We keep getting asked for a short axis by people who build small dispensing, packing and laser gantries. I'd like us to make an enclosed belt-driven linear slide with 200 mm of working travel, about 1,000 a year. It should carry 30 kg lying level, with the load's centre of gravity up to 100 mm off the middle of the load face and 100 mm above it. Thrust is 90 N continuous and 270 N peak. Full load accelerates at 3 m/s², and the axis rests as long as it moves. Longer models will share the ends, so the drive must be good for 3 m/s, even if this one never gets there. Repeatability 0.1 mm, IP51, -20 to 50 °C. The end stops must survive a full-load overrun at 0.5 m/s, and the guide must be greasable from outside.

Use the servo we already buy: 220 V, 750 W, 2.4 N m rated and 7.2 peak, 3,000 rpm. It's 80 mm square and 112 long behind its face, with a 70 mm spigot, four M5 screws on a 90 mm circle and a 19 x 35 keyed shaft. It goes on the left as you look from the free end to the drive end. The slide bolts to a flat plate with M5 screws in two rows 58 mm apart. Tooling needs six M6 threads, two rows 60 apart at 30 mm pitch. Without cables, keep it under 530 mm long, 95 wide (215 with the motor), 115 high and 10.5 kg.

We have our own saws, mills, lathes, presses and assembly benches. Outside, we can call on foundries, moulders, extruders, sheet-metal and gear shops, platers and the usual motion-component dealers.

## Design

**What the load does to the axis**

The moving mass is about 31 kg with the carriage, so 3 m/s² takes 31 x 3 = 93 N plus friction. Moving half the time, the motor may give 90 x √2 = 127 N during a move, which leaves 34 N for friction. In half the stroke that acceleration reaches √(2 x 3 x 0.1) = 0.77 m/s.

The worst tilting case about a single axis is pitch at peak thrust. The offset load gives 294 N x 0.1 m = 29 N m. The thrust acts about 115 mm above the carriage joint and adds 31 N m, so the joint sees 60 N m.

**Motor to belt without a gearbox**

The belt is HTD 5M. A 33-tooth pulley has a pitch radius of 165 / 2π = 26.26 mm, so 2.4 N m gives 91 N and 7.2 N m gives 274 N. With 34 teeth the rated thrust drops to 89 N. At 3 m/s the pulley turns at 1,091 rpm.

A gearbox would ease the inertia match, but the slide is already 194 mm wide with the motor, and a gearbox has to fit in the remaining 21 mm. It would also add backlash. I drive directly and accept the mismatch. The rotor is about ½ x 0.61 kg x (20 mm)² = 1.2 x 10⁻⁴ kg m², and 30 kg at the belt is some 170 times that.

**Keeping the belt's pull off the motor**

A pulley on the bare motor shaft would hang 40 mm out from the motor's face. At 1.8 kN of belt pull the motor's front bearing would see about 2.9 kN. So the pulley gets its own two 45 x 58 x 7 bearings in the drive housing.

A coupling beside the pulley would move the motor out by about its 35 mm shaft length, past 215 mm. Instead, a 40 mm jaw coupling sits inside the pulley, with the driven jaws milled in the pulley itself. It carries 17 N m against 7.2, has no backlash and takes 0.1 mm of offset.

**Belt tension from -20 to 50 °C**

The aluminium frame grows about 0.0117 mm per kelvin more than 975 mm of steel-corded belt. Pretension is 550 N per run, set by 0.48 mm at the idler axle. That is 0.96 mm of belt, or 573 N/mm, so tension changes by 6.7 N per kelvin. I put the whole peak thrust in one run:

- At -20 °C: 550 - 268 - 270 = 12 N, taut only if the pretension is no more than 12 N low.
- At 50 °C: 550 + 201 + 270 = 1,021 N.

I estimate 110 N per clamped tooth. The six teeth under the clamp would hold 660 N at most, so the saddle has twelve grooves for each belt end. The outer six are kept in by the body's lips or a housing's rib. Two grooves are partly cut away, which leaves about 1,260 N in all. Ten grooves would leave 1,040 N, only 2% above the warm belt's 1,021 N; the two more at each end make the slide 20 mm longer.

Tension could be set by sliding the whole idler housing, but that would open its joint to the body. I move only the axle, in slots, with two M5 screws under the end cover.

**One belt as drive and lid**

A separate steel cover strip would need deflectors in the carriage. The 30 mm belt can close the 26 mm top slot itself, with 2 mm under each lip and a 0.5 mm gap above its back. The rebate under the lips is 35 mm wide. Pushed fully to one side, the belt's other edge lies 12.5 mm from the centre and drops past the lip at 13 mm. The lower run returns through a channel under the rail.

**Guide and carriage**

One size 20 rail and one ball block carry the load. Two rails would resist roll better, but they would have to be aligned to each other. The C45 steel saddle straddles the block and rises into the slot as a 21 x 22 mm neck. Four M5 class 10.9 screws at 7 N m give about 28 kN, and a solid 21 mm joint opens at 28 kN x 21 / 6 = 98 N m. Allowing for its holes, I estimate 85 N m against the 60 needed in pitch.

Grease enters at a nipple on either side of the plate and runs through plate, clamp and saddle to the block. Four polyurethane buffers on the saddle meet the housings 5 mm beyond the working stroke.

**Standing on a flat plate**

The body stands on two lands, and the housings and end covers stay 0.5 mm above the plate. If they touched first, the base screws would bend the body. The pulley axis at 43 mm keeps the 80 mm motor's case 3 mm clear of the plate.

**How the pieces are made**

- The body is extruded 6063-T6, because slots, channel, screw ports and lips all run its full length. Only the ends and the rail seat are milled.
- Both housings are sawn from one 6061-T6 extrusion. Castings would still need every bore and face machined. In the drive housing the motor's seat, the bearing bore, its shoulder and the ring groove are cut from one side in one setting, so they share an axis.
- Both pulleys start as toothed 6061-T6 bar. The drive pulley's flanges, the bearing caps and the sleeve are turned 6061-T6; the idler axle is turned C45. The nut strip is sawn S235 flat bar.
- End covers and idler flanges are laser-cut DC01 sheet.
- Saddle and belt clamp are milled C45; the carriage plate is milled 6061-T6.

Motor, coupling hub and spider, belt, rail, block, bearings, buffers, nipples and fasteners are bought.

**Assembly, cables and service**

1. The nut strip and slot nuts slide into the body, then the rail goes on.
2. The block, saddle and buffers run on from the end as one unit.
3. The drive housing is built with its pulley and bolted on. One upper housing screw crosses the mouth of the bearing bore, so it goes in after the pulley.
4. The idler housing follows, then the belt, clamp and plate.
5. The belt is tensioned, the motor plugs into the coupling, and the covers close.

No cable moves. The power and encoder leads leave the top of the motor for the servo drive in the cabinet. The belt is retensioned by removing one end cover. To change the drive pulley, the belt, the motor, the bearing cap, that one housing screw and the retaining ring come out first. One motor screw lies under the encoder connector and needs a ball-end key.

**Check against the brief**

- Travel 200 mm: met, with 5 mm more at each end. The plate is 12 mm thick, because at 10 mm the housings would stand 1 mm above the load face and block longer tooling. At 12 mm the face is 1 mm above them, and tooling can pass over as far as the encoder lead.
- 30 kg at the stated offsets: to be tested. An offset on the diagonal adds roll to pitch and loads the neck's corner like 31 + 29 x √2 = 72 N m. Scatter in the screws' preload can use up the rest of the 85, so the neck at its lowest preload and the ball block at 60 N m must be proved.
- 90 and 270 N: met at the pulley, with 91 and 274 N. At the carriage missed, as seals and bearings take more than the 1 and 4 N in hand. The pulley needs fewer teeth, set by the measured drag, with the motor's peak torque limited to spare the belt. As the guide fills the belt's loop, a roller must then hold the lower run down, and a slimmer coupling must sit partly in the 21 mm of spare width.
- 3 m/s² at the stated duty: to be tested, as it depends on friction.
- 3 m/s: met by the motor's speed, with 1,091 of its 3,000 rpm, but this stroke allows only 0.77 m/s at 3 m/s², and the end stops must take only 0.5 m/s.
- Repeatability 0.1 mm: to be tested.
- IP51: to be tested, since the belt seals by a gap.
- -20 to 50 °C: to be tested. At peak thrust the slack run keeps only 12 N at -20 °C, or 0.01 mm at the axle, so the pretension must be set closely and its tolerance worked out. The servo's maker must confirm its torque over this range, as such motors are usually rated for 0 to 40 °C. At 50 °C the teeth have about 23% in hand, by my estimate of 110 N each. If they shear, the load runs on unbraked, so a pull test at 50 °C must prove them before release.
- Overrun at 0.5 m/s: missed when the load's centre is 100 mm up. The energy, ½ x 31 x 0.5² = 3.9 J, is within the 5.5 J in 4.5 mm that I estimate for a pair of buffers. But even a mean force of 3.9 J / 4.5 mm = 870 N puts 870 x 0.115 = 100 N m on the neck's joint, which opens at 85. Low loads are to be tested. Shock absorbers must replace the buffers: with a diagonal offset's 41 N m on the joint too, they need at least 3.9 J x 0.115 m / (85 - 41) N m = 10 mm of stroke, which eats into the 33 mm of spare length. A full-load overrun must prove them, as the 85 N m is an estimate.
- Greasing from outside: met, from either side.
- Servo, base and tooling interfaces: met, with a 70 mm seat, M5 on 90 mm and a 19 mm keyed bore; base slots 58 mm apart; six M6 in rows 60 mm apart at 30 mm pitch. The motor is on the left.
- Length 497 of 530 mm, width 84 of 95 mm over the nipples and 194 of 215 mm with the motor, height 100.5 of 115 mm: met.
- Mass 9.7 of 10.5 kg: met, before the open points below are added.
- 1,000 a year: not shown; the machining and assembly hours must be worked out.

Two more weak spots remain. The buffers can't stop a full-load crash at 0.77 m/s, which is 9.2 J, so the user needs limit switches; the M4 slot in the body's side takes them. Switches alone won't do: braking at 270 N takes 9.2 J / 270 N = 34 mm, and only 5 mm lie past the stroke. So this model must also be limited to 0.5 m/s in the servo drive's settings, the speed its stops are meant for. The inertia mismatch means soft servo tuning at full load.

Open points, not yet in the model; all hold up release:

- shock absorbers
- smaller drive pulley, with its coupling and the lower run's roller
- speed limit in the servo drive

design.py (build123d, millimetres) builds the pieces and their assembly, and ends with product, the parts list, where each made piece names the folder of its shop programs. Its other words: bodies: what moves as one, the first standing still; joins: how the copies of a body hold; joints: a tree, each at 0 in the pose drawn; flexible: thin and springy; stops: copies that meet at the end of a range; couples: gears, screws, belts and cables; cables: drawn only; order: each copy with the way it comes from, and how far; show: about six seconds of the product at work; stands: false if it is held, hung or bolted down; mounted: what a wall, door or bench holds; in_place: wound, tied or threaded where it sits; carries: the load of its use; yearly: how many are made in a year; spec: the ratings, loads, sizes and flows of such a product; drives: what moves each axis; tools: tool points with their payload. Part 1 of 2:

FILE: design.py
"""Enclosed belt slide: 200 mm stroke, 750 W servo folded to the left."""

import math

from build123d import *


# ---- Layout: x along the travel, motor toward -y
STROKE = 200
OVERTRAVEL = 5
WIDTH = 80
BODY_L = STROKE + 120
HOUSING_L = 86
HOUSING_Z0, HOUSING_Z1 = 0.5, 86  # housings and end covers clear the mounting face, z = 0
HOUSING_H, HOUSING_MID = HOUSING_Z1 - HOUSING_Z0, (HOUSING_Z0 + HOUSING_Z1) / 2
AXIS_Z = HOUSING_Z1 / 2
HOUSING_X = (BODY_L + HOUSING_L) / 2
DRIVE_X = -HOUSING_X
CARRIAGE_X = 63
LIMIT = STROKE / 2 + OVERTRAVEL

# ---- Threads, ISO metric coarse
THREAD_PITCH = {2: 0.4, 3: 0.5, 4: 0.7, 5: 0.8, 6: 1.0}
CLEARANCE = {3: 3.4, 4: 4.5, 5: 5.5}
SINK_D = {3: 6.72, 4: 8.96}  # ISO 10642 heads
LEAD_IN, SMALL_LEAD_IN = 0.5, 0.3

# ---- Belt and pulleys, HTD 5M, 165 mm a turn
PITCH = 5
TEETH = 33
LEAD = PITCH * TEETH
PITCH_R = LEAD / (2 * math.pi)
PULLEY_R = PITCH_R - 0.57
BELT_TEETH = 195
CENTRES = (BELT_TEETH * PITCH - LEAD) / 2
IDLER_X = DRIVE_X + CENTRES
BELT_W = 30  # wider than the top slot, which it closes from below
BELT_BACK = 1.5
BELT_TOOTH_R, BELT_TOOTH_H = 1.45, 2.1
BELT_ROOT_Z = AXIS_Z + PULLEY_R
BELT_TOP = BELT_ROOT_Z + BELT_BACK
SEAL_Z = BELT_TOP + 0.5  # running gap under the body's lips and the housings' ribs
GROOVE_R, GROOVE_DEPTH, GROOVE_TIP_R = 1.6, 2.2, 0.45
PULLEY_W = BELT_W + 2
PULLEY_TURN = -90 - (CARRIAGE_X - DRIVE_X) % PITCH * 360 / LEAD  # brings the grooves under the belt's teeth
FLANGE_D, FLANGE_BORE, FLANGE_T = 55, 23.2, 1
FLANGE_PCD, FLANGE_ANGLES, FLANGE_THREAD = 41, (60, 180, 300), 6.5  # each screw under a tooth

# ---- Body
BODY_Z0, BODY_EDGE_Z, BODY_Z1 = 0, 3, 73  # mounting face, lower edge of the sides, top
BODY_WALL, BODY_EDGE_R, DIE_R = 2.7, 2, 0.4
SLOT_W = 26
REBATE_W, REBATE_Z = 35, 68.5  # takes the belt's edges; wide enough to tuck an end under one lip and drop it past the other
FINE_GROOVES_Z, FINE_GROOVE_R, FINE_GROOVE_DEPTH = (46, 49, 52), 1.4, 0.35
CLAMP_GROOVE_Z, CLAMP_GROOVE_DEPTH = (7, 14, 17.5), 4
SIDE_SLOT_Z, SIDE_SLOT_W, SIDE_SLOT_DEPTH, SIDE_LIP = 24, 4.5, 7, 1.5  # for M4 square nuts, DIN 562
BASE_SLOT_Y, BASE_SLOT_W, BASE_SLOT_DEPTH, BASE_LIP = 29, 5.5, 8, 3  # for M5 slot nuts: 6 N m puts 110 MPa on the lips
BASE_W, BASE_RELIEF_W, BASE_RELIEF = 68, 46, 3.5  # the slide stands on the two lands of its base slots, set in from the sides
NUT_PLAY = 0.5
SIDE_NUT_AF, SIDE_NUT_T, SIDE_NUTS, SIDE_NUT_PITCH = 7, 2.2, 6, 8.3
BASE_NUT_L, BASE_NUT_W, BASE_NUT_T, BASE_NUTS, BASE_NUT_PITCH = 16, 10, 4.5, 4, 94
FLOOR_Z, SEAT_Z, SEAT_W = 32, 31, 20.1
RETURN_W, RETURN_Z = BELT_W + 4, (6, 20.8)  # channel of the belt's lower run
STRIP_W, STRIP_T, STRIP_Z, STRIP_MOUTH = 12, 5, 29, 6
TOP_BOLT, LOW_BOLT = (33, 68), (20, 8)
BOLTS = [(side * y, z) for y, z in (TOP_BOLT, LOW_BOLT) for side in (-1, 1)]
PORT_D, PORT_SLIT, PORT_BOSS, PORT_COVER, PORT_THREAD = 4.2, 2.4, 4.6, 5.5, 13
DOWEL_D, DOWEL_L, DOWEL_DEPTH, DOWEL_AT = 4, 12, 7, (34, 35)
DOWEL_TIGHT, DOWEL_FREE = DOWEL_D - 0.02, DOWEL_D + 0.02  # pressed into the body, sliding in the housings
DOWEL_SLOT_L = 5  # each housing has one hole and one slot, so the dowels' pitch may be 0.5 off
DOWELS = [(side * DOWEL_AT[0], DOWEL_AT[1]) for side in (-1, 1)]

# ---- Guide: size 20 low profile rail and block (EGR20R, EGH20CA)
RAIL_W, RAIL_H, RAIL_L = 20, 15.5, BODY_L - 2
RAIL_PITCH, RAIL_HOLE_SEAT, RAIL_SINK_D, RAIL_CAP_T = 60, 7, 9.5, 2.4
RAIL_HOLES = [k * RAIL_PITCH for k in range(-2, 3)]
BLOCK_W, BLOCK_H, BLOCK_L, BLOCK_STEEL_L, BLOCK_GAP = 42, 28, 69, 48, 6
BLOCK_HOLES, BLOCK_THREAD = 32, 7
BLOCK_TOP = SEAT_Z + BLOCK_H
BLOCK_CAP_STEP, BLOCK_PORT_X = 0.3, 28.3  # the top grease port lies in an end cap
O_RING_BORE, O_RING_CORD, O_RING_SEAT = 4.5, 1.5, 1.2  # NBR, squeezed 20%

# ---- Housings
HOUSING_R = 3
ROOM_W, ROOM_H, ROOM_R = 40, 59, 3
RIB_W = BELT_W - 1  # closes the room over the belt, between the pulley's flanges
BOLT_HOLE_D, BOLT_SINK_D, BOLT_SINK = 5.8, 9.5, 6
COVER_T, COVER_WINDOW = 2.5, 9
COVER_SCREWS = [(side * y, z) for y, z in ((15, 79.5), (30, 26)) for side in (-1, 1)]
COVER_THREAD = 7
RECESS = 3.2  # depth for the motor's spigot and both caps
CAP_D, CAP_PCD, CAP_GAP, CAP_THREAD = 55, 45, 0.2, 10
CAP_ANGLES = (45, 135, 225, 315)

# ---- Drive: the pulley runs in its own bearings, and a jaw coupling inside it joins it to the motor
DRIVE_BEARING = (45, 58, 7)  # 6809, C3 clearance
JOURNAL_D, DRIVE_FLANGE_BORE = DRIVE_BEARING[0] + 0.02, DRIVE_BEARING[0] + 0.08  # m5 under the bearings; the flanges slip on
DRIVE_FLANGE_HUB_D = 48.5  # bears on the inner ring only
BEARING_IN = ROOM_W / 2
BEARING_OUT = BEARING_IN + DRIVE_BEARING[2]
JOURNAL_END = BEARING_OUT + LEAD_IN
JOURNAL_L = JOURNAL_END - PULLEY_W / 2
SHOULDER_D, SHOULDER_RELIEF, PUSH_OUT_D = 55, 1.5, 20  # shoulder and ring bear on the outer rings only
CIRCLIP_T, CIRCLIP_GROOVE_D, CIRCLIP_GROOVE_W = 2, 61, 2.15  # groove to DIN 472, 58 mm bore; leaves the bearings 0.15 of end play
CIRCLIP_WALL = (CIRCLIP_GROOVE_D - SHOULDER_D) / 2

# ---- Jaw coupling, size 40: 17 N m, takes 0.1 mm of offset and 1 degree
COUPLING_D, COUPLING_HUB_L, COUPLING_ROOM_D, COUPLING_CORE_D = 40, 17, 41, 23
COUPLING_SLIT, COUPLING_SCREW_AT, COUPLING_SCREW_SEAT = 1.5, 14.2, 4
SPIDER_T, SPIDER_PIP, SPIDER_BORE, SPIDER_CORE_D = 12, 1, 12, 22
COUPLING_JAWS, COUPLING_JAW_H = 3, 12.5
LOBE_R, LOBE_NECK, LOBE_SEAT_R, LOBE_SQUEEZE = 4.75, 5, 5.15, 0.1  # the jaws squeeze each lobe, so there is no backlash
LOBE_AT = COUPLING_D / 2 - LOBE_R
LOBE_SEAT_ANGLE = 90 / COUPLING_JAWS - math.degrees((LOBE_SEAT_R - LOBE_R + LOBE_SQUEEZE) / LOBE_AT)

# ---- Idler
IDLER_BEARING = (17, 35, 10)  # 6003, C3 clearance
IDLER_BORE = IDLER_BEARING[1] - 0.03  # P7: the outer rings turn, and stay tight in the warm aluminium
IDLER_SHOULDER_D, IDLER_SHOULDER_L = 31, 8
IDLER_BEARING_OUT = IDLER_SHOULDER_L / 2 + IDLER_BEARING[2]
AXLE_D, AXLE_HEAD_D, AXLE_FLATS, AXLE_NEAR, AXLE_FAR, CENTRE_DEPTH = 16.98, 22, 20, 32, 36.6, 3
AXLE_SLOT_W, AXLE_SLOT_END, AXLE_TRAVEL = 17.1, 32.2, 7
HEAD_SLOT_W, HEAD_SLOT_L = AXLE_FLATS + 0.1, 36.5  # the flats run in it and turn the cross threads toward the tension screws
SLEEVE_D, SLEEVE_BORE, SLEEVE_PLAY = 22, 17.2, 0.4  # bears on the inner ring only
SLEEVE_COLLAR_D, SLEEVE_COLLAR_Z = 26, (0.4, 1.4)
SLEEVE_L = ROOM_W / 2 - IDLER_BEARING_OUT - SLEEVE_PLAY
TENSION_Y = 26

# ---- Carriage
CARRIAGE_L, CARRIAGE_T, CARRIAGE_Z1 = 80, 12, 87  # the load face clears the housings, so long tooling passes over them
CARRIAGE_Z0 = CARRIAGE_Z1 - CARRIAGE_T
CARRIAGE_RECESS_W, CARRIAGE_RECESS = 40, 1
LOAD_HOLES = [(x, y) for x in (-30, 0, 30) for y in (-30, 30)]  # M6, 12 deep
PLATE_SCREWS, PLATE_SINK_D, PLATE_SEAT_Z = 26, 8, 81.6
FLAG_HOLES_X, FLAG_THREAD = (-20, -5), 5.5
SIDE_HOLES_Z = CARRIAGE_Z0 + CARRIAGE_T / 2
NIPPLE_X, NIPPLE_THREAD = 6, 6.5
OILWAY_D, OILWAY_Z, OILWAY_END_Y = 2.4, 81.2, 13.5
OIL_GROOVE_W, OIL_GROOVE_DEPTH, OIL_HOLE_D = 2, 2, 3
OIL_GROOVE = [(NIPPLE_X, -OILWAY_END_Y), (0, -OILWAY_END_Y), (0, OILWAY_END_Y), (NIPPLE_X, OILWAY_END_Y)]
CLAMP_L, CLAMP_W, CLAMP_HEAD, CLAMP_HEAD_Z, CLAMP_Z1, CLAMP_R = 79, SLOT_W - 1.5, 35, 73.6, 79.5, 6
CLAMP_SQUEEZE, CLAMP_RIB_W = 0.2, 4  # a rib presses the belt's back, once the clamp seats on the neck
CLAMP_Z0 = BELT_TOP - CLAMP_SQUEEZE
RELIEF_FROM, RELIEF_L, RELIEF_W, RELIEF_R, RELIEF_DEPTH = 12, 36, 11, 3.5, 0.4  # room for the belt to swell beside the rib
RELIEFS = [(end * (RELIEF_FROM + RELIEF_L / 2), side * (CLAMP_RIB_W + RELIEF_W) / 2) for end in (-1, 1) for side in (-1, 1)]
CLAMP_PLAY = 0.2
# Four M5 screws, class 10.9, at 7 N m keep the neck's joint shut to 85 N m of roll or pitch.
NECK_L, NECK_W, NECK_R, NECK_Z1, NECK_PLAY = 21, 22, 3.5, 71.5, 0.1
NECK_SCREWS = [(x, y) for x in (-6, 6) for y in (-6.5, 6.5)]
NECK_SINK_D, NECK_SEAT_Z = 9, 74.3
SADDLE_W, SADDLE_Z1, SADDLE_SEAT_Z, SADDLE_SINK_D = 54, 66, 63.5, 10
CHEEKS_W, CHEEK_Z0, CHEEK_Z1, CHEEK_R, CHANNEL_W = 68, 49.5, 62.5, 6.5, BLOCK_W + 0.1  # they straddle the block and carry the buffers
GALLERY_D, GALLERY_L, GALLERY_Z, GALLERY_THREAD, GALLERY_PLUG_L = 3.3, 46, 62.5, 6.5, 5  # from the neck to the block's port, plugged M4
# Twelve teeth hold each belt end against the warm belt's pretension and the peak thrust.
JAW_TEETH, JAW_FIRST, JAW_GROOVE_R = 12, 2.5 * PITCH, 1.5
JAW_GROOVES = [side * (JAW_FIRST + k * PITCH) for side in (-1, 1) for k in range(JAW_TEETH)]
JAW_L = 2 * (JAW_FIRST + JAW_TEETH * PITCH - JAW_GROOVE_R)
BUFFER_D, BUFFER_L, BUFFER_Y, BUFFER_STUD, BUFFER_THREAD = 12, 15, 28, 8, 9.5
BUFFER_Z = (CHEEK_Z0 + CHEEK_Z1) / 2
SADDLE_L = BODY_L - 2 * (LIMIT + BUFFER_L)

# ---- Servo motor, 80 mm frame: 70 mm spigot, M5 on a 90 mm circle, 19 x 35 shaft with a 6 mm key
MOTOR_SQ, MOTOR_L, MOTOR_FLANGE_T, MOTOR_FLANGE_R = 80, 112, 8, 8
MOTOR_CASE_L, MOTOR_SHIELD_T = 83, 5
MOTOR_COVER_AT = MOTOR_CASE_L + MOTOR_SHIELD_T
MOTOR_SPIGOT_D, MOTOR_SPIGOT_L, MOTOR_PCD, MOTOR_THREAD = 70, 3, 90, 9.5
MOTOR_SEAT_D = MOTOR_SPIGOT_D + 0.02
SHAFT_D, SHAFT_L, SHAFT_KEY, SHAFT_KEY_L, SHAFT_KEY_SUNK = 19, 35, 6, 25, 3.5
HUB_KEYWAY = SHAFT_D / 2 + 2.8
SHAFT_END = WIDTH / 2 - SHAFT_L  # from the pulley's middle; the coupling's hub ends flush with it
SPIDER_FLOOR = SHAFT_END - SPIDER_T - 2 * SPIDER_PIP
SCALLOP_AT, SCALLOP_R, SCALLOP_EDGE_R = 26, 7, 3
TIE_PCD, TIE_ANGLE, TIE_SEAT, TIE_L, TIE_THREAD = 86, 30, 106.5, 35, 14
STATOR_D, STATOR_BORE, STATOR_AT, STATOR_L, STATOR_SLOTS = 74, 41, 26, 40, 12
ROTOR_D, ROTOR_POLES, ROTOR_MAGNET_T, COIL_OVERHANG = 40, 10, 2.5, 8
FRONT_BEARING, FRONT_BEARING_AT = (20, 47, 14), 0
REAR_BEARING, REAR_BEARING_AT = (15, 35, 11), 75
ENCODER_D, ENCODER_AT, ENCODER_T, ENCODER_POSTS_PCD = 44, 97, 1.6, 36
POWER_PORT = (0, 42.5, 74.5)  # middle of each connector's underside, from the flange's centre
ENCODER_PORT = (20.5, 41.5, 103.5)
POWER_BASE, POWER_TOWER_W, POWER_SCREWS = (31, 17), (22, 28), (26.5, 11)  # the towers widen between their screws
ENCODER_BASE, ENCODER_TOWER_W, ENCODER_SCREWS = (24, 16), (12, 17), (18.5, 10)
GASKET_T, GASKET_STEP = 0.7, 0.4
CONNECTOR_BASE_T, CONNECTOR_H, GLAND_D, GLAND_L, GLAND_UP = 3, 15, 14, 9, 8
CONNECTOR_THREAD = 4
NAME_FIELD_TOP, NAME_FIELD_STEP = -4, 0.5
NAME_FIELDS = ((-16, -5, 12, 18), (-12.5, -5, 9, 16))  # lower edge, where it curves up, tip, radius
MOTOR_COVER_EDGE_R = 0.6
POWER_LEAD_D, ENCODER_LEAD_D = 7, 6
PLUG_L, PLUG_W, PLUG_H, PLUG_Y = 28, 14, 12, 0
POWER_PLUG_X, ENCODER_PLUG_X = -258, -274

ON_TOP = (Align.CENTER, Align.CENTER, Align.MIN)
BELOW = (Align.CENTER, Align.CENTER, Align.MAX)


# ---------------------------------------------------------------- shared features
def on_circle(pcd, angles):
    return [(pcd / 2 * math.cos(math.radians(a)), pcd / 2 * math.sin(math.radians(a))) for a in angles]


def square(side):
    return [(sx * side / 2, sy * side / 2) for sx, sy in ((1, 1), (-1, 1), (-1, -1), (1, -1))]


def facing(points, normal):
    """Places at these points whose z points along the normal."""
    return [Plane(origin=point, z_dir=normal).location for point in points]


def pit(d, depth):
    Cylinder(d / 2, depth, align=BELOW, mode=Mode.SUBTRACT)


def led_in(d, size=LEAD_IN):
    Cone(d / 2, d / 2 + size, size, align=BELOW, mode=Mode.SUBTRACT)


def drilled_depth(d, thread):
    return thread + 2.5 * THREAD_PITCH[d]


def tapped(d, thread):
    pit(d, thread)
    pit(d - THREAD_PITCH[d], drilled_depth(d, thread))


def countersunk(d, depth):
    pit(CLEARANCE[d], depth)
    led_in(CLEARANCE[d], (SINK_D[d] - CLEARANCE[d]) / 2)


def slot_pit(face, length, width, depth, lead_in):
    """A slot along the face's x, with a chamfered mouth."""
    extrude(face * slot_sketch(length, width), amount=-depth, mode=Mode.SUBTRACT)
    mouth, throat = slot_sketch(length + 2 * lead_in, width + 2 * lead_in), slot_sketch(length, width)
    loft([face * mouth, face.offset(-lead_in) * throat], ruled=True, mode=Mode.SUBTRACT)


def slot_sketch(length, width):
    with BuildSketch() as slot:
        SlotOverall(length, width)
    return slot.sketch


def turned(points):
    """The half section (radius, z) of a round piece, to revolve about z."""
    with BuildSketch(Plane.XZ) as section:
        Polygon(*points, align=None)
    return section.sketch


def female(d, start, end):
    return {"male": False, "d": d, "pitch": THREAD_PITCH[d], "from": list(start), "to": list(end)}


def male(d, length):
    return {"male": True, "d": d, "pitch": THREAD_PITCH[d], "from": [0, 0, 0], "to": [0, 0, -length]}


# ---------------------------------------------------------------- body and guide
def t_slot(mouth, lip, nut_w, nut_t, depth):
    """A slot for nuts, with room for the screw's tip if it is deeper than they need: (across, inward) from its mouth."""
    nut, floor = (nut_w + NUT_PLAY) / 2, lip + nut_t + NUT_PLAY
    half = [(mouth / 2, 0), (mouth / 2, lip), (nut, lip), (nut, floor)]
    if depth > floor:
        half += [(mouth / 2, floor), (mouth / 2, depth)]
    return [(-a, b) for a, b in half] + half[::-1]


def body_section():
    """The extrusion, in (y, z)."""
    side, inside = WIDTH / 2, WIDTH / 2 - BODY_WALL
    boss_y, boss_z, roof = TOP_BOLT[0] - PORT_BOSS, TOP_BOLT[1] - PORT_BOSS, BODY_Z1 - BODY_WALL
    strip_y, strip_floor, web = STRIP_W / 2 + 0.3, STRIP_Z - STRIP_T - 1, 2.5
    groove_y, dowel_z = side - CLAMP_GROOVE_DEPTH, DOWEL_AT[1] + DOWEL_D
    outline = [
        (0, BODY_Z0 + BASE_RELIEF), (BASE_RELIEF_W / 2 - BASE_RELIEF, BODY_Z0 + BASE_RELIEF), (BASE_RELIEF_W / 2, BODY_Z0),
        *[(BASE_SLOT_Y + a, BODY_Z0 + b) for a, b in t_slot(BASE_SLOT_W, BASE_LIP, BASE_NUT_W, BASE_NUT_T, BASE_SLOT_DEPTH)],
        (BASE_W / 2, BODY_Z0), (side, BODY_EDGE_Z),
        (side, CLAMP_GROOVE_Z[0]), (groove_y, CLAMP_GROOVE_Z[0]), (groove_y, CLAMP_GROOVE_Z[1]), (side, CLAMP_GROOVE_Z[2]),
        *[(side - b, SIDE_SLOT_Z + a) for a, b in t_slot(SIDE_SLOT_W, SIDE_LIP, SIDE_NUT_AF, SIDE_NUT_T, SIDE_SLOT_DEPTH)],
        (side, BODY_Z1), (SLOT_W / 2, BODY_Z1), (SLOT_W / 2, SEAL_Z), (REBATE_W / 2, SEAL_Z), (REBATE_W / 2, REBATE_Z),
        (boss_y, REBATE_Z), (boss_y, boss_z), (inside, boss_z),
        (inside, dowel_z), (DOWEL_AT[0] - DOWEL_D, dowel_z), (DOWEL_AT[0] - DOWEL_D, FLOOR_Z), (SEAT_W / 2, FLOOR_Z),
        (SEAT_W / 2, SEAT_Z), (STRIP_MOUTH / 2, SEAT_Z), (STRIP_MOUTH / 2, STRIP_Z), (strip_y, STRIP_Z), (strip_y, strip_floor), (0, strip_floor),
    ]
    void_y, void_z, void_side = RETURN_W / 2 + web, LOW_BOLT[1] + PORT_COVER, side - SIDE_SLOT_DEPTH - web
    port_y = LOW_BOLT[0] - PORT_BOSS
    channel = [(0, RETURN_Z[0]), (port_y, RETURN_Z[0]), (port_y, void_z - web), (RETURN_W / 2, void_z), (RETURN_W / 2, STRIP_Z - 0.5),
               (strip_y + web, STRIP_Z - 0.5), (strip_y + web, RETURN_Z[1]), (0, RETURN_Z[1])]
    void = [(void_y, void_z), (groove_y - web, void_z), (groove_y - web, CLAMP_GROOVE_Z[2]), (void_side, CLAMP_GROOVE_Z[2] + 2), (void_side, STRIP_Z), (void_y, STRIP_Z)]
    with BuildSketch() as section:
        Polygon(*outline, align=None)
        Polygon(*channel, align=None, mode=Mode.SUBTRACT)
        Polygon(*void, align=None, mode=Mode.SUBTRACT)
        fillet(section.vertices().group_by(Axis.Y)[-1].sort_by(Axis.X)[-1], BODY_EDGE_R)
        corners = [v for v in section.vertices() if v.X > 0 and not (v.X > inside and v.Y > roof) and abs(v.X - SEAT_W / 2) > 0.01]
        fillet(corners, DIE_R)
        with Locations(TOP_BOLT, LOW_BOLT):
            Circle(PORT_D / 2, mode=Mode.SUBTRACT)
        with Locations(Pos(TOP_BOLT[0], boss_z + 1), Pos(port_y + 1, LOW_BOLT[1]) * Rot(0, 0, 90)):
            Rectangle(PORT_SLIT, 6, mode=Mode.SUBTRACT)
        with Locations([(side + FINE_GROOVE_R - FINE_GROOVE_DEPTH, z) for z in FINE_GROOVES_Z]):
            Circle(FINE_GROOVE_R, mode=Mode.SUBTRACT)
        mirror(about=Plane.YZ)
        with Locations((0, BODY_Z0 + BASE_RELIEF + FINE_GROOVE_DEPTH - FINE_GROOVE_R)):  # centre line of the underside
            Circle(FINE_GROOVE_R, mode=Mode.SUBTRACT)
    return section.sketch


def make_body():
    with BuildPart() as body:
        extrude(Plane.YZ * body_section(), amount=BODY_L / 2, both=True, dir=(1, 0, 0))
        for end in (-1, 1):
            with Locations(facing([(end * BODY_L / 2, y, z) for y, z in BOLTS], (end, 0, 0))):
                pit(5, PORT_THREAD)
            with Locations(facing([(end * BODY_L / 2, y, z) for y, z in DOWELS], (end, 0, 0))):
                pit(DOWEL_TIGHT, DOWEL_DEPTH)
                led_in(DOWEL_TIGHT, SMALL_LEAD_IN)
    return body.part


def make_nut_strip():
    with BuildPart() as strip:
        Box(RAIL_L, STRIP_W, STRIP_T, align=BELOW)
        with Locations([(x, 0) for x in RAIL_HOLES]):
            pit(5, STRIP_T)
    return strip.part


def rail_section(gap=0):
    half = [(RAIL_W / 2, 0), (RAIL_W / 2, 3.5), (7.5, 5.5), (7.5, 9), (RAIL_W / 2, 11.5), (RAIL_W / 2, 13.5), (8, RAIL_H)]
    with BuildSketch(Plane.YZ) as section:
        Polygon(*half, *[(-y, z) for y, z in half[::-1]], align=None)
        if gap:
            offset(amount=gap, kind=Kind.INTERSECTION)
    return section.sketch


def make_rail():
    with BuildPart() as rail:
        extrude(rail_section(), amount=RAIL_L / 2, both=True)
        with Locations([(x, 0, RAIL_H) for x in RAIL_HOLES]):
            CounterBoreHole(3, RAIL_SINK_D / 2, RAIL_H - RAIL_HOLE_SEAT)
    return rail.part


def make_rail_cap():
    """Comes with the rail, and keeps dirt out of its counterbores."""
    with BuildPart() as cap:
        Cylinder(RAIL_SINK_D / 2 + 0.04, RAIL_CAP_T, align=BELOW)
        chamfer(cap.edges().sort_by(Axis.Z)[0], SMALL_LEAD_IN)
    return cap.part


def make_ball_block():
    with BuildPart() as block:
        with Locations((0, 0, BLOCK_GAP)):
            Box(BLOCK_STEEL_L, BLOCK_W, BLOCK_H - BLOCK_GAP, align=ON_TOP)
        chamfer(block.edges().filter_by(Axis.X), LEAD_IN)
        with BuildSketch(Plane.YZ):  # ball returns with their wipers
            with Locations((0, (BLOCK_H + BLOCK_GAP - BLOCK_CAP_STEP) / 2)):
                RectangleRounded(BLOCK_W - 1, BLOCK_H - BLOCK_GAP - BLOCK_CAP_STEP, 2)
        extrude(amount=BLOCK_L / 2, both=True)
        extrude(rail_section(0.04), amount=BLOCK_L, both=True, mode=Mode.SUBTRACT)
        with Locations([(x, y, BLOCK_H) for x, y in square(BLOCK_HOLES)]):
            pit(5, BLOCK_THREAD)
        with Locations((BLOCK_PORT_X, 0, BLOCK_H)):
            pit(O_RING_BORE + 2 * O_RING_CORD, O_RING_SEAT)
            pit(OIL_HOLE_D, BLOCK_H - RAIL_H)  # leads on to the ball tracks
    return block.part


def make_side_nut():
    with BuildPart() as nut:
        Box(SIDE_NUT_AF, SIDE_NUT_AF, SIDE_NUT_T, align=BELOW)
        chamfer(nut.edges().group_by(Axis.Z)[-1], 0.4)
        pit(4, SIDE_NUT_T)
    return nut.part


def make_base_nut():
    """Its flat face bears on the slot's lips."""
    with BuildPart() as nut:
        Box(BASE_NUT_L, BASE_NUT_W, BASE_NUT_T, align=BELOW)
        chamfer(nut.edges().filter_by(Axis.X).group_by(Axis.Z)[0], 1)
        chamfer(nut.edges().filter_by(Axis.X).group_by(Axis.Z)[-1], 0.15)
        pit(5, BASE_NUT_T)
    return nut.part


# ---------------------------------------------------------------- housings
def housing_section():
    """The extrusion that both housings are sawn from, in (y, z)."""
    with BuildSketch() as section:
        with Locations((0, HOUSING_MID)):
            RectangleRounded(WIDTH, HOUSING_H, HOUSING_R)
        with Locations((0, AXIS_Z)):
            RectangleRounded(ROOM_W, ROOM_H, ROOM_R, mode=Mode.SUBTRACT)
        with Locations((0, SEAL_Z)):
            Rectangle(RIB_W, HOUSING_Z1 - SEAL_Z, align=(Align.CENTER, Align.MIN))
        fillet([v for v in section.vertices() if abs(abs(v.X) - RIB_W / 2) < 0.01 and v.Y < HOUSING_Z1 - 1], DIE_R)
    return section.sketch


def housing_blank(out):
    """A length of the extrusion with the holes of both end faces; out is the way its cover faces."""
    end = out * HOUSING_L / 2
    with BuildPart() as blank:
        extrude(Plane.YZ * housing_section(), amount=HOUSING_L / 2, both=True, dir=(1, 0, 0))
        with Locations(facing([(end, y, z) for y, z in BOLTS], (out, 0, 0))):
            pit(BOLT_HOLE_D, HOUSING_L)
            pit(BOLT_SINK_D, BOLT_SINK)
        with Locations(facing([(end, y, z) for y, z in COVER_SCREWS], (out, 0, 0))):
            tapped(3, COVER_THREAD)
        with Locations(facing([(-end, *DOWELS[0])], (-out, 0, 0))):
            pit(DOWEL_FREE, DOWEL_DEPTH)
            led_in(DOWEL_FREE, SMALL_LEAD_IN)
        slot_pit(Plane((-end, *DOWELS[1]), x_dir=(0, 1, 0), z_dir=(-out, 0, 0)), DOWEL_SLOT_L, DOWEL_FREE, DOWEL_DEPTH, SMALL_LEAD_IN)
    return blank.part


def cap_seat():
    with Locations(facing([(0, WIDTH / 2, AXIS_Z)], (0, 1, 0))):
        pit(CAP_D + CAP_GAP, RECESS)
    with Locations(facing([(x, WIDTH / 2 - RECESS, AXIS_Z + z) for x, z in on_circle(CAP_PCD, CAP_ANGLES)], (0, 1, 0))):
        tapped(4, CAP_THREAD)


def make_drive_housing():
    """The motor's face and seat, the bore, its shoulder and the ring's groove are all cut from the motor's side."""
    # One upper housing screw crosses the bore's mouth, outside the ring and the bearings' seats; it goes in after the pulley
    bore, shoulder = DRIVE_BEARING[1], WIDTH / 2 + BEARING_OUT
    with BuildPart() as housing:
        add(housing_blank(-1))
        with Locations(facing([(0, -WIDTH / 2, AXIS_Z)], (0, -1, 0))):
            pit(MOTOR_SEAT_D, RECESS)  # H7 seat of the 80 mm servo frame
            led_in(MOTOR_SEAT_D)
            pit(bore, shoulder)
            pit(SHOULDER_D, shoulder + SHOULDER_RELIEF)
            pit(PUSH_OUT_D, WIDTH)  # for a drift, to push the pulley out
        with Locations(facing([(0, RECESS - WIDTH / 2, AXIS_Z)], (0, -1, 0))):
            led_in(bore, SMALL_LEAD_IN)
        with Locations(facing([(0, -BEARING_OUT, AXIS_Z)], (0, 1, 0))):
            pit(CIRCLIP_GROOVE_D, CIRCLIP_GROOVE_W)
        with Locations(facing([(x, -WIDTH / 2, AXIS_Z + z) for x, z in on_circle(MOTOR_PCD, CAP_ANGLES)], (0, -1, 0))):
            tapped(5, MOTOR_THREAD)
        cap_seat()
    return housing.part


def make_idler_housing():
    with BuildPart() as housing:
        add(housing_blank(1))
        cap_seat()
        slot_pit(Plane((0, WIDTH / 2 - RECESS, AXIS_Z), x_dir=(1, 0, 0), z_dir=(0, 1, 0)), HEAD_SLOT_L, HEAD_SLOT_W, WIDTH / 2 - RECESS, LEAD_IN)
        with BuildSketch(Plane.XZ):
            with Locations((0, AXIS_Z)):
                SlotCenterToCenter(AXLE_TRAVEL, AXLE_SLOT_W)
        extrude(amount=AXLE_SLOT_END, mode=Mode.SUBTRACT)
        with Locations(facing([(HOUSING_L / 2, y, AXIS_Z) for y in (-TENSION_Y, TENSION_Y)], (1, 0, 0))):
            pit(CLEARANCE[5], HOUSING_L / 2)
            pit(BOLT_SINK_D, BOLT_SINK)
    return housing.part


def make_end_cover():
    with BuildPart() as cover:
        with BuildSketch():
            with Locations((0, HOUSING_MID)):
                RectangleRounded(WIDTH, HOUSING_H, HOUSING_R)
            with Locations(BOLTS):
                Circle(COVER_WINDOW / 2, mode=Mode.SUBTRACT)
        extrude(amount=COVER_T)
        with Locations([(y, z, COVER_T) for y, z in COVER_SCREWS]):
            countersunk(3, COVER_T)
    return cover.part


def make_bearing_cap():
    """Closes the far side of either housing."""
    with BuildPart() as cap:
        Cylinder(CAP_D / 2, RECESS, align=BELOW)
        chamfer(cap.edges().sort_by(Axis.Z)[0], LEAD_IN)
        with Locations(on_circle(CAP_PCD, CAP_ANGLES)):
            countersunk(4, RECESS)
    return cap.part


# ---------------------------------------------------------------- pulleys, coupling, axle, belt
def pulley_section():
    """Drawn pulley bar, HTD 5M, 33 teeth."""
    with BuildSketch() as section:
        Circle(PULLEY_R)
        with PolarLocations(PULLEY_R - GROOVE_DEPTH + GROOVE_R + 1, TEETH):
            SlotCenterToCenter(2, 2 * GROOVE_R, mode=Mode.SUBTRACT)
        fillet([v for v in section.vertices() if abs(math.hypot(v.X, v.Y) - PULLEY_R) < 0.01], GROOVE_TIP_R)
    return section.sketch


def lobe_seats(start):
    """The gaps between the jaws of one half of the coupling: each takes two lobes and a jaw of the other half."""
    with BuildSketch() as seats:
        for k in range(COUPLING_JAWS):
            with BuildLine(mode=Mode.PRIVATE) as middle:
                CenterArc((0, 0), LOBE_AT, start + k * 360 / COUPLING_JAWS - LOBE_SEAT_ANGLE, 2 * LOBE_SEAT_ANGLE)
            SlotArc(middle.edge(), 2 * LOBE_SEAT_R)
        Circle(COUPLING_CORE_D / 2)
    return seats.sketch


def make_drive_pulley():
    """One piece with both hollow journals and the coupling's driven jaws; +z is the motor's side."""
    r, jaws_top = JOURNAL_D / 2, SPIDER_FLOOR + COUPLING_JAW_H
    with BuildPart() as pulley:
        extrude(pulley_section(), amount=PULLEY_W / 2, both=True, dir=(0, 0, 1))
        revolve(turned([(0, -JOURNAL_END), (r - LEAD_IN, -JOURNAL_END), (r, -BEARING_OUT), (r, BEARING_OUT), (r - LEAD_IN, JOURNAL_END), (0, JOURNAL_END)]), Axis.Z)
        with Locations((0, 0, JOURNAL_END)):
            pit(COUPLING_ROOM_D, JOURNAL_END - jaws_top)
            led_in(COUPLING_ROOM_D)
        with Locations(facing([(0, 0, -JOURNAL_END)], (0, 0, -1))):  # the thin wall gives when warm, so the bearing keeps its clearance
            pit(COUPLING_ROOM_D, JOURNAL_L)
            led_in(COUPLING_ROOM_D)
        extrude(Pos(0, 0, SPIDER_FLOOR) * lobe_seats(0), amount=COUPLING_JAW_H, dir=(0, 0, 1), mode=Mode.SUBTRACT)
    return pulley.part


def make_drive_flange():
    """Guides the belt; the bearing's inner ring presses its hub, and so holds it against the teeth."""
    with BuildPart() as flange:
        Cylinder(FLANGE_D / 2, FLANGE_T, align=ON_TOP)
        Cylinder(DRIVE_FLANGE_HUB_D / 2, BEARING_IN - PULLEY_W / 2, align=ON_TOP)
        with Locations(facing([(0, 0, 0)], (0, 0, -1))):
            pit(DRIVE_FLANGE_BORE, BEARING_IN)
            led_in(DRIVE_FLANGE_BORE)
    return flange.part


def make_coupling_hub():
    """Keyed and clamped on the motor's shaft."""
    screw_z = SHAFT_END + COUPLING_HUB_L / 2
    with BuildPart() as hub:
        with Locations((0, 0, SHAFT_END - COUPLING_JAW_H)):
            Cylinder(COUPLING_D / 2, COUPLING_JAW_H + COUPLING_HUB_L, align=ON_TOP)
        chamfer(hub.edges().filter_by(GeomType.CIRCLE), LEAD_IN)
        extrude(Pos(0, 0, SHAFT_END) * lobe_seats(180 / COUPLING_JAWS), amount=COUPLING_JAW_H, dir=(0, 0, -1), mode=Mode.SUBTRACT)
        with BuildSketch(Plane.XY.offset(SHAFT_END)):
            Circle(SHAFT_D / 2)
            Rectangle(HUB_KEYWAY, SHAFT_KEY, align=(Align.MIN, Align.CENTER))  # DIN 6885 keyway for the 19 mm shaft
            Rectangle(COUPLING_D, COUPLING_SLIT, align=(Align.MAX, Align.CENTER))
        extrude(amount=COUPLING_HUB_L, mode=Mode.SUBTRACT)
        with Locations(facing([(-COUPLING_SCREW_AT, COUPLING_D / 2, screw_z)], (0, 1, 0))):
            pit(7.5, COUPLING_D / 2 - COUPLING_SCREW_SEAT)
            pit(CLEARANCE[4], COUPLING_D / 2)
            pit(4, COUPLING_D)
    return hub.part


def make_coupling_spider():
    lobes = 2 * COUPLING_JAWS
    with BuildPart() as spider:
        with BuildSketch(Plane.XY.offset(SPIDER_FLOOR + SPIDER_PIP)):
            Circle(SPIDER_CORE_D / 2)
            with PolarLocations(LOBE_AT - LOBE_R, lobes, 180 / lobes):
                Rectangle(LOBE_R, LOBE_NECK)
            Circle(SPIDER_BORE / 2, mode=Mode.SUBTRACT)
        extrude(amount=SPIDER_T)
        with Locations((0, 0, SPIDER_FLOOR)):
            with PolarLocations(LOBE_AT, lobes, 180 / lobes):
                add(spider_lobe())
    return spider.part


def spider_lobe():
    """Its ends lead it in between the jaws; its pips keep both halves apart."""
    pip, top = 1.5, SPIDER_T + SPIDER_PIP
    with BuildPart() as lobe:
        revolve(turned([(0, 0), (pip, 0), (pip, SPIDER_PIP), (LOBE_R - 1, SPIDER_PIP), (LOBE_R, SPIDER_PIP + 1), (LOBE_R, top - 1), (LOBE_R - 1, top),
                        (pip, top), (pip, top + SPIDER_PIP), (0, top + SPIDER_PIP)]), Axis.Z)
    return lobe.part


def make_idler_pulley():
    """A bearing is pressed in from each side, down to the shoulder."""
    with BuildPart() as pulley:
        extrude(pulley_section(), amount=PULLEY_W / 2, both=True, dir=(0, 0, 1))
        Cylinder(IDLER_SHOULDER_D / 2, PULLEY_W, mode=Mode.SUBTRACT)
        for side in (-1, 1):
            with Locations(facing([(0, 0, side * PULLEY_W / 2)], (0, 0, side))):
                pit(IDLER_BORE, (PULLEY_W - IDLER_SHOULDER_L) / 2)
                led_in(IDLER_BORE, SMALL_LEAD_IN)
            with Locations(facing([(x, y, side * PULLEY_W / 2) for x, y in on_circle(FLANGE_PCD, FLANGE_ANGLES)], (0, 0, side))):
                tapped(3, FLANGE_THREAD)
    return pulley.part


def make_pulley_flange():
    with BuildPart() as flange:
        with BuildSketch():
            Circle(FLANGE_D / 2)
            Circle(FLANGE_BORE / 2, mode=Mode.SUBTRACT)
            with Locations(on_circle(FLANGE_PCD, FLANGE_ANGLES)):
                Circle(CLEARANCE[3] / 2, mode=Mode.SUBTRACT)
        extrude(amount=FLANGE_T)
    return flange.part


def make_idler_axle():
    r, head, shoulder = AXLE_D / 2, AXLE_HEAD_D / 2, -IDLER_BEARING_OUT
    with BuildPart() as axle:
        revolve(turned([(0, -AXLE_FAR), (head - LEAD_IN, -AXLE_FAR), (head, LEAD_IN - AXLE_FAR), (head, shoulder - LEAD_IN), (head - LEAD_IN, shoulder), (r, shoulder),
                        (r, AXLE_NEAR - 1), (r - 1, AXLE_NEAR), (CENTRE_DEPTH * math.tan(math.radians(30)), AXLE_NEAR), (0, AXLE_NEAR - CENTRE_DEPTH)]), Axis.Z)
        Box(2 * AXLE_HEAD_D, AXLE_FLATS, 3 * AXLE_FAR, mode=Mode.INTERSECT)
        with Locations(facing([(head, 0, z) for z in (-TENSION_Y, TENSION_Y)], (1, 0, 0))):
            pit(5, AXLE_HEAD_D)
    return axle.part


def make_axle_sleeve():
    """Keeps the idler between the axle's shoulder and the housing's wall; its collar is captive under the pulley's flange."""
    with BuildPart() as sleeve:
        Cylinder(SLEEVE_D / 2, SLEEVE_L, align=ON_TOP)
        with Locations((0, 0, SLEEVE_COLLAR_Z[0])):
            Cylinder(SLEEVE_COLLAR_D / 2, SLEEVE_COLLAR_Z[1] - SLEEVE_COLLAR_Z[0], align=ON_TOP)
        with Locations(facing([(0, 0, 0)], (0, 0, -1))):
            pit(SLEEVE_BORE, SLEEVE_L)
            led_in(SLEEVE_BORE)
    return sleeve.part


def belt_tooth(s):
    """Place of the tooth that lies s along the pitch line from the top of the drive pulley; its x points out of the loop."""
    s %= BELT_TEETH * PITCH
    for x, way in ((DRIVE_X, 1), (IDLER_X, -1)):
        if s < CENTRES + LEAD / 2:
            angle = 90 * way - max(s - CENTRES, 0) * 360 / LEAD
            return Pos(x + way * min(s, CENTRES), 0) * Rot(0, 0, angle) * Pos(PULLEY_R, 0)
        s -= CENTRES + LEAD / 2


def make_belt():
    """Cut from open-ended belting; its ends are notched round the saddle's neck and butt there."""
    first, reach = CARRIAGE_X - DRIVE_X + PITCH / 2, BELT_TOOTH_H - BELT_TOOTH_R
    with BuildPart() as belt:
        with BuildSketch(Plane.XZ):
            with Locations(((DRIVE_X + IDLER_X) / 2, 0)):
                SlotCenterToCenter(CENTRES, 2 * (PULLEY_R + BELT_BACK))
                SlotCenterToCenter(CENTRES, 2 * PULLEY_R, mode=Mode.SUBTRACT)
            with Locations([belt_tooth(first + k * PITCH) * Pos(-reach / 2, 0) for k in range(BELT_TEETH)]):
                SlotCenterToCenter(reach, 2 * BELT_TOOTH_R)
        extrude(amount=BELT_W / 2, both=True)
        with BuildSketch():
            with Locations((CARRIAGE_X, 0)):
                RectangleRounded(NECK_L + 2 * CLAMP_PLAY, NECK_W + 2 * CLAMP_PLAY, NECK_R)
        extrude(amount=2 * PULLEY_R, mode=Mode.SUBTRACT)
    return belt.part


# ---------------------------------------------------------------- carriage
def saddle_outline():
    """The saddle from above, anticlockwise: (x, y, corner radius) of its cheeks and its long jaw."""
    quarter = [(JAW_L / 2, BELT_W / 2, 1), (SADDLE_L / 2, BELT_W / 2, CHEEK_R), (SADDLE_L / 2, CHEEKS_W / 2, 0)]
    half = quarter + [(-x, y, r) for x, y, r in quarter[::-1]]
    return half + [(-x, -y, r) for x, y, r in half]


def rounded_outline(corners):
    with BuildSketch() as section:
        Polygon(*[(x, y) for x, y, _ in corners], align=None)
        for x, y, radius in corners:
            if radius:
                fillet(section.vertices().sort_by_distance((x, y))[0], radius)
    return section.sketch


def make_saddle():
    """Straddles the ball block, locks twelve teeth of each belt end, and rises into the top slot."""
    with BuildPart() as saddle:
        extrude(Pos(0, 0, CHEEK_Z0) * rounded_outline(saddle_outline()), amount=BELT_ROOT_Z - CHEEK_Z0, dir=(0, 0, 1))
        with BuildSketch(Plane.YZ):
            with Locations((0, BLOCK_TOP)):
                Rectangle(CHANNEL_W, BLOCK_TOP - CHEEK_Z0, align=(Align.CENTER, Align.MAX))
            with Locations((0, CHEEK_Z0)):
                Trapezoid(CHANNEL_W + 2 * LEAD_IN, LEAD_IN, 45, align=(Align.CENTER, Align.MIN))
            with Locations((BELT_W / 2, SADDLE_Z1), (SADDLE_W / 2, CHEEK_Z1)):
                Rectangle(CHEEKS_W, NECK_Z1 - CHEEK_Z1, align=(Align.MIN, Align.MIN))
            mirror(about=Plane.YZ)
        extrude(amount=JAW_L, both=True, mode=Mode.SUBTRACT)
        with BuildSketch(Plane.XY.offset(SADDLE_Z1)):  # room for the belt's edges beside the neck
            with GridLocations(0, BLOCK_HOLES, 1, 2):
                SlotCenterToCenter(BLOCK_HOLES, SADDLE_SINK_D)
        extrude(amount=NECK_Z1 - SADDLE_Z1, mode=Mode.SUBTRACT)
        with BuildSketch(Plane.XZ):
            with Locations([(x, BELT_ROOT_Z - GROOVE_DEPTH + JAW_GROOVE_R + 1) for x in JAW_GROOVES]):
                SlotCenterToCenter(2, 2 * JAW_GROOVE_R, rotation=90)
        extrude(amount=BELT_W, both=True, mode=Mode.SUBTRACT)
        with BuildSketch(Plane.XY.offset(BELT_ROOT_Z)):
            RectangleRounded(NECK_L, NECK_W, NECK_R)
        extrude(amount=NECK_Z1 - BELT_ROOT_Z)
        chamfer(saddle.edges().group_by(Axis.Z)[-1], SMALL_LEAD_IN)
        with Locations([(x, y, SADDLE_Z1) for x, y in square(BLOCK_HOLES)]):
            pit(SADDLE_SINK_D, SADDLE_Z1 - SADDLE_SEAT_Z)
            pit(CLEARANCE[5], SADDLE_Z1 - BLOCK_TOP)
        with Locations([(x, y, NECK_Z1) for x, y in NECK_SCREWS]):
            pit(5, NECK_Z1 - BLOCK_TOP)
        with Locations((0, 0, NECK_Z1)):
            pit(OIL_HOLE_D, NECK_Z1 - GALLERY_Z)
        with Locations(facing([(JAW_L / 2, 0, GALLERY_Z)], (1, 0, 0))):
            pit(CLEARANCE[4], JAW_L / 2 - GALLERY_L)
        with Locations(facing([(GALLERY_L, 0, GALLERY_Z)], (1, 0, 0))):
            pit(GALLERY_D, GALLERY_L)
            pit(4, GALLERY_THREAD)
        with Locations(facing([(BLOCK_PORT_X, 0, BLOCK_TOP)], (0, 0, -1))):
            pit(OIL_HOLE_D, GALLERY_Z - BLOCK_TOP)
        with Locations(buffer_seats()):
            tapped(4, BUFFER_THREAD)
    return saddle.part


def buffer_seats():
    return [place for end in (-1, 1) for place in facing([(end * SADDLE_L / 2, y, BUFFER_Z) for y in (-BUFFER_Y, BUFFER_Y)], (end, 0, 0))]


def clamp_outline(length, play=0):
    """The belt clamp from above, anticlockwise: (x, y, corner radius) of a bar that widens for the plate's screws."""
    bar, head = CLAMP_W / 2 + play, CLAMP_HEAD / 2 + play
    half = [(length / 2, bar, 0), (2 * head - bar, bar, CLAMP_R), (head, head, CLAMP_R)]
    half += [(-x, y, r) for x, y, r in half[::-1]]
    return half + [(-x, -y, r) for x, y, r in half]


def make_belt_clamp():
    """Holds both belt ends down in the saddle's grooves, and carries the plate; the body's lips keep the outermost teeth in."""
    with BuildPart() as clamp:
        extrude(Pos(0, 0, CLAMP_HEAD_Z) * rounded_outline(clamp_outline(CLAMP_L)), amount=CLAMP_Z1 - CLAMP_HEAD_Z, dir=(0, 0, 1))
        with Locations((0, 0, CLAMP_Z0)):
            Box(CLAMP_L, CLAMP_W, CLAMP_HEAD_Z - CLAMP_Z0, align=ON_TOP)
        with BuildSketch(Plane.XY.offset(CLAMP_Z0)):
            RectangleRounded(NECK_L + NECK_PLAY, NECK_W + NECK_PLAY, NECK_R)
        extrude(amount=NECK_Z1 - CLAMP_Z0, mode=Mode.SUBTRACT)
        chamfer(clamp.faces().sort_by(Axis.Z)[0].inner_wires()[0].edges(), SMALL_LEAD_IN)
        with BuildSketch(Plane.XY.offset(CLAMP_Z0)):
            with Locations(RELIEFS):
                RectangleRounded(RELIEF_L, RELIEF_W, RELIEF_R)
        extrude(amount=RELIEF_DEPTH, mode=Mode.SUBTRACT)
        with Locations([(x, y, CLAMP_Z1) for x, y in NECK_SCREWS]):
            CounterBoreHole(CLEARANCE[5] / 2, NECK_SINK_D / 2, CLAMP_Z1 - NECK_SEAT_Z)
        with Locations([(x, y, CLAMP_Z1) for x, y in square(PLATE_SCREWS)]):
            pit(4, CLAMP_Z1 - CLAMP_HEAD_Z)
        with Locations(facing([(x, y, CLAMP_Z0) for x, y in square(PLATE_SCREWS)], (0, 0, -1))):  # the tap runs out free beside the foot
            pit(CLEARANCE[4], CLAMP_HEAD_Z - CLAMP_Z0)
        with Locations((0, 0, CLAMP_Z1)):
            pit(OIL_HOLE_D, CLAMP_Z1 - NECK_Z1)
    return clamp.part

def make_carriage_plate():
    with BuildPart() as plate:
        with Locations((0, 0, CARRIAGE_Z1)):
            Box(CARRIAGE_L, WIDTH, CARRIAGE_T, align=BELOW)
            Box(CARRIAGE_L, CARRIAGE_RECESS_W, CARRIAGE_RECESS, align=BELOW, mode=Mode.SUBTRACT)
        extrude(Pos(0, 0, CLAMP_Z1) * rounded_outline(clamp_outline(CARRIAGE_L, CLAMP_PLAY)), amount=CARRIAGE_T, dir=(0, 0, -1), mode=Mode.SUBTRACT)
        with Locations([(x, y, CARRIAGE_Z1) for x, y in LOAD_HOLES]):
            pit(6, CARRIAGE_T)
            led_in(6, SMALL_LEAD_IN)
        with Locations([(x, y, CARRIAGE_Z1) for x, y in square(PLATE_SCREWS)]):
            CounterBoreHole(CLEARANCE[4] / 2, PLATE_SINK_D / 2, CARRIAGE_Z1 - PLATE_SEAT_Z)
        for side in (-1, 1):
            with Locations(facing([(x, side * WIDTH / 2, SIDE_HOLES_Z) for x in FLAG_HOLES_X], (0, side, 0))):
                tapped(4, FLAG_THREAD)
            with Locations(facing([(NIPPLE_X, side * WIDTH / 2, SIDE_HOLES_Z)], (0, side, 0))):
                tapped(6, NIPPLE_THREAD)
            with Locations(facing([(NIPPLE_X, side * WIDTH / 2, OILWAY_Z)], (0, side, 0))):
                pit(OILWAY_D, WIDTH / 2 - OILWAY_END_Y)
        with BuildSketch(Plane.XY.offset(CLAMP_Z1)):  # leads the grease from either nipple to the middle
            for a, b in zip(OIL_GROOVE, OIL_GROOVE[1:]):
                SlotCenterPoint(((a[0] + b[0]) / 2, (a[1] + b[1]) / 2), b, OIL_GROOVE_W)
        extrude(amount=OIL_GROOVE_DEPTH, mode=Mode.SUBTRACT)
    return plate.part


def make_buffer():
    with BuildPart() as buffer:
        Cylinder(BUFFER_D / 2, BUFFER_L, align=ON_TOP)
        fillet(buffer.edges().sort_by(Axis.Z)[-1], 1)
        Cylinder(4 / 2, BUFFER_STUD, align=BELOW)
    return buffer.part


def make_grease_nipple():
    """Flush funnel type, M6."""
    with BuildPart() as nipple:
        with BuildSketch():
            RegularPolygon(4.5, 6, major_radius=False)
        extrude(amount=2)
        revolve(turned([(0, 2), (0, 0), (5.3, 0), (5.3, 1.4), (4.4, 2)]), Axis.Z, mode=Mode.INTERSECT)
        Cylinder(3, 5.5, align=BELOW)
        with Locations((0, 0, 2)):
            Cone(1, 3.6, 1.6, align=BELOW, mode=Mode.SUBTRACT)
        with Locations((0, 0, -0.2)):
            Sphere(1.1)
        with Locations((0, 0, -2)):
            pit(3, 4)
    return nipple.part


# ---------------------------------------------------------------- servo motor, a bought unit: z runs from its flange to its rear
def motor_section(side=MOTOR_SQ, corners=(0, 90, 180, 270)):
    """A square with its corners scalloped for the flange screws."""
    with BuildSketch() as section:
        Rectangle(side, side)
        for angle in corners:
            with Locations(Rot(0, 0, angle) * Pos(SCALLOP_AT + MOTOR_SQ / 2, SCALLOP_AT + MOTOR_SQ / 2)):
                RectangleRounded(MOTOR_SQ, MOTOR_SQ, SCALLOP_R, mode=Mode.SUBTRACT)
        fillet([v for v in section.vertices() if max(abs(v.X), abs(v.Y)) > side / 2 - 0.01], SCALLOP_EDGE_R)
    return section.sketch


TIE_SCREWS = on_circle(TIE_PCD, [TIE_ANGLE + 90 * k for k in range(4)])
ENCODER_POSTS = on_circle(ENCODER_POSTS_PCD, (90, 210, 330))


def connector_screws(spacing):
    return [(sx * spacing[0] / 2, sy * spacing[1] / 2) for sx, sy in square(2)]


def connector_holes(port, spacing):
    return [(port[0] + x, port[1], port[2] + z) for x, z in connector_screws(spacing)]


def connector_pad(port, base, spacing):
    """The raised seat of a connector, with its tapped holes."""
    with Locations(port):
        Box(base[0], port[1] - MOTOR_SQ / 2 + 1, base[1], align=(Align.CENTER, Align.MAX, Align.CENTER))
    with Locations(facing(connector_holes(port, spacing), (0, 1, 0))):
        pit(2, CONNECTOR_THREAD)


def make_motor_case():
    wall_at = FRONT_BEARING_AT + FRONT_BEARING[2]
    with BuildPart() as case:
        with BuildSketch():
            RectangleRounded(MOTOR_SQ, MOTOR_SQ, MOTOR_FLANGE_R)
            with Locations(on_circle(MOTOR_PCD, CAP_ANGLES)):
                Circle(3, mode=Mode.SUBTRACT)
        extrude(amount=MOTOR_FLANGE_T)
        extrude(motor_section(), amount=MOTOR_CASE_L, dir=(0, 0, 1))
        Cylinder(MOTOR_SPIGOT_D / 2 - 0.01, MOTOR_SPIGOT_L, align=BELOW)
        chamfer(case.edges().sort_by(Axis.Z)[0], LEAD_IN)
        connector_pad(POWER_PORT, POWER_BASE, POWER_SCREWS)
        with Locations((0, 0, MOTOR_CASE_L)):
            pit(STATOR_D, MOTOR_CASE_L - wall_at)
            pit(FRONT_BEARING[1], MOTOR_CASE_L - FRONT_BEARING_AT)
            pit(FRONT_BEARING[0] + 1, MOTOR_L)
        with Locations([(x, y, MOTOR_CASE_L) for x, y in TIE_SCREWS]):
            pit(4, TIE_THREAD)
        with Locations(facing([POWER_PORT], (0, 1, 0))):
            pit(8, 10)
    return case.part


def make_motor_stator():
    with BuildPart() as stator:
        with BuildSketch(Plane.XY.offset(STATOR_AT)):
            Circle(STATOR_D / 2)
            Circle(STATOR_D / 2 - 4, mode=Mode.SUBTRACT)
            with PolarLocations((STATOR_D + STATOR_BORE) / 4 - 1, STATOR_SLOTS):
                Rectangle((STATOR_D - STATOR_BORE) / 2, 5)
            with PolarLocations(STATOR_BORE / 2 + 0.5, STATOR_SLOTS):
                Rectangle(2, 9)
            Circle(STATOR_BORE / 2, mode=Mode.SUBTRACT)
        extrude(amount=STATOR_L)
    return stator.part


def make_motor_winding():
    """A coil on each tooth, and the ring that joins them in three phases."""
    inner = STATOR_BORE / 2 + 1.5
    with BuildPart() as winding:
        with BuildSketch([Plane(Rot(0, 0, k * 360 / STATOR_SLOTS) * Plane.YZ.offset(inner).location) for k in range(STATOR_SLOTS)]):
            with Locations((0, STATOR_AT + STATOR_L / 2)):
                RectangleRounded(11, STATOR_L + COIL_OVERHANG, 3.5)
                Rectangle(5, STATOR_L, mode=Mode.SUBTRACT)
        extrude(amount=10)
        with BuildSketch(Plane.XY.offset(STATOR_AT + STATOR_L + COIL_OVERHANG / 2 - 0.5)):
            Circle(inner + 8)
            Circle(inner + 2, mode=Mode.SUBTRACT)
        extrude(amount=3)
    return winding.part


def make_motor_rotor():
    front, rear, core = FRONT_BEARING[0] / 2, REAR_BEARING[0] / 2, ROTOR_D / 2 - ROTOR_MAGNET_T
    shoulder, stack_end, tail = FRONT_BEARING_AT + FRONT_BEARING[2], STATOR_AT + STATOR_L, REAR_BEARING_AT + REAR_BEARING[2]
    with BuildPart() as rotor:
        revolve(turned([(0, -SHAFT_L), (SHAFT_D / 2 - 1, -SHAFT_L), (SHAFT_D / 2, 1 - SHAFT_L), (SHAFT_D / 2, -MOTOR_SPIGOT_L), (front, -MOTOR_SPIGOT_L),
                        (front, shoulder), (12.5, shoulder), (12.5, STATOR_AT), (core, STATOR_AT), (core, stack_end), (10, stack_end),
                        (10, REAR_BEARING_AT), (rear, REAR_BEARING_AT), (rear, tail), (4, tail), (4, ENCODER_AT - 2.5), (0, ENCODER_AT - 2.5)]), Axis.Z)
        with BuildSketch(Plane.XY.offset(STATOR_AT)):
            Circle(ROTOR_D / 2)
            with PolarLocations(ROTOR_D / 2, ROTOR_POLES):
                Rectangle(2 * ROTOR_MAGNET_T, 1.5, mode=Mode.SUBTRACT)
        extrude(amount=STATOR_L)
        with BuildSketch(Plane.YZ.offset(SHAFT_D / 2 - SHAFT_KEY_SUNK)):
            with Locations((0, 2 + SHAFT_KEY_L / 2 - SHAFT_L)):
                SlotOverall(SHAFT_KEY_L, SHAFT_KEY, rotation=90)
        extrude(amount=SHAFT_KEY, mode=Mode.SUBTRACT)
    return rotor.part


def make_motor_shield():
    """Carries the rear bearing and the encoder."""
    with BuildPart() as shield:
        extrude(Pos(0, 0, MOTOR_CASE_L) * motor_section(MOTOR_SQ - 1), amount=MOTOR_SHIELD_T, dir=(0, 0, 1))
        with Locations((0, 0, MOTOR_CASE_L)):
            Cylinder(STATOR_D / 2, 2, align=BELOW)
            Cylinder(REAR_BEARING[1] / 2 + 3, MOTOR_CASE_L - REAR_BEARING_AT, align=BELOW)
        with Locations([(x, y, MOTOR_COVER_AT) for x, y in ENCODER_POSTS]):
            Cylinder(2, ENCODER_AT - MOTOR_COVER_AT, align=ON_TOP)
        with Locations((0, 0, REAR_BEARING_AT + REAR_BEARING[2])):
            pit(REAR_BEARING[1], REAR_BEARING[2])
        with Locations((0, 0, MOTOR_COVER_AT)):
            pit(REAR_BEARING[1] - 7, MOTOR_SHIELD_T)
        with Locations([(x, y, MOTOR_COVER_AT) for x, y in TIE_SCREWS]):
            pit(4.3, MOTOR_SHIELD_T)
        with Locations((MOTOR_SQ / 2, -22, MOTOR_CASE_L)):
            Box(6, 9, MOTOR_SHIELD_T, align=ON_TOP, mode=Mode.SUBTRACT)  # notch to lever the cover off
    return shield.part


def make_encoder_board():
    with BuildPart() as board:
        with Locations((0, 0, ENCODER_AT)):
            Cylinder(ENCODER_D / 2, ENCODER_T, align=ON_TOP)
            Box(5, 5, 1, align=BELOW)  # the sensor, facing the magnet in the shaft's end
        with Locations((8, 14, ENCODER_AT + ENCODER_T)):
            Box(10, 5, 7, align=ON_TOP)  # keyed socket
        with Locations([(x, y, ENCODER_AT + ENCODER_T) for x, y in ((-8, 4), (3, -9))]):
            Box(7, 7, 1.2, align=ON_TOP)  # processor and line driver
    return board.part
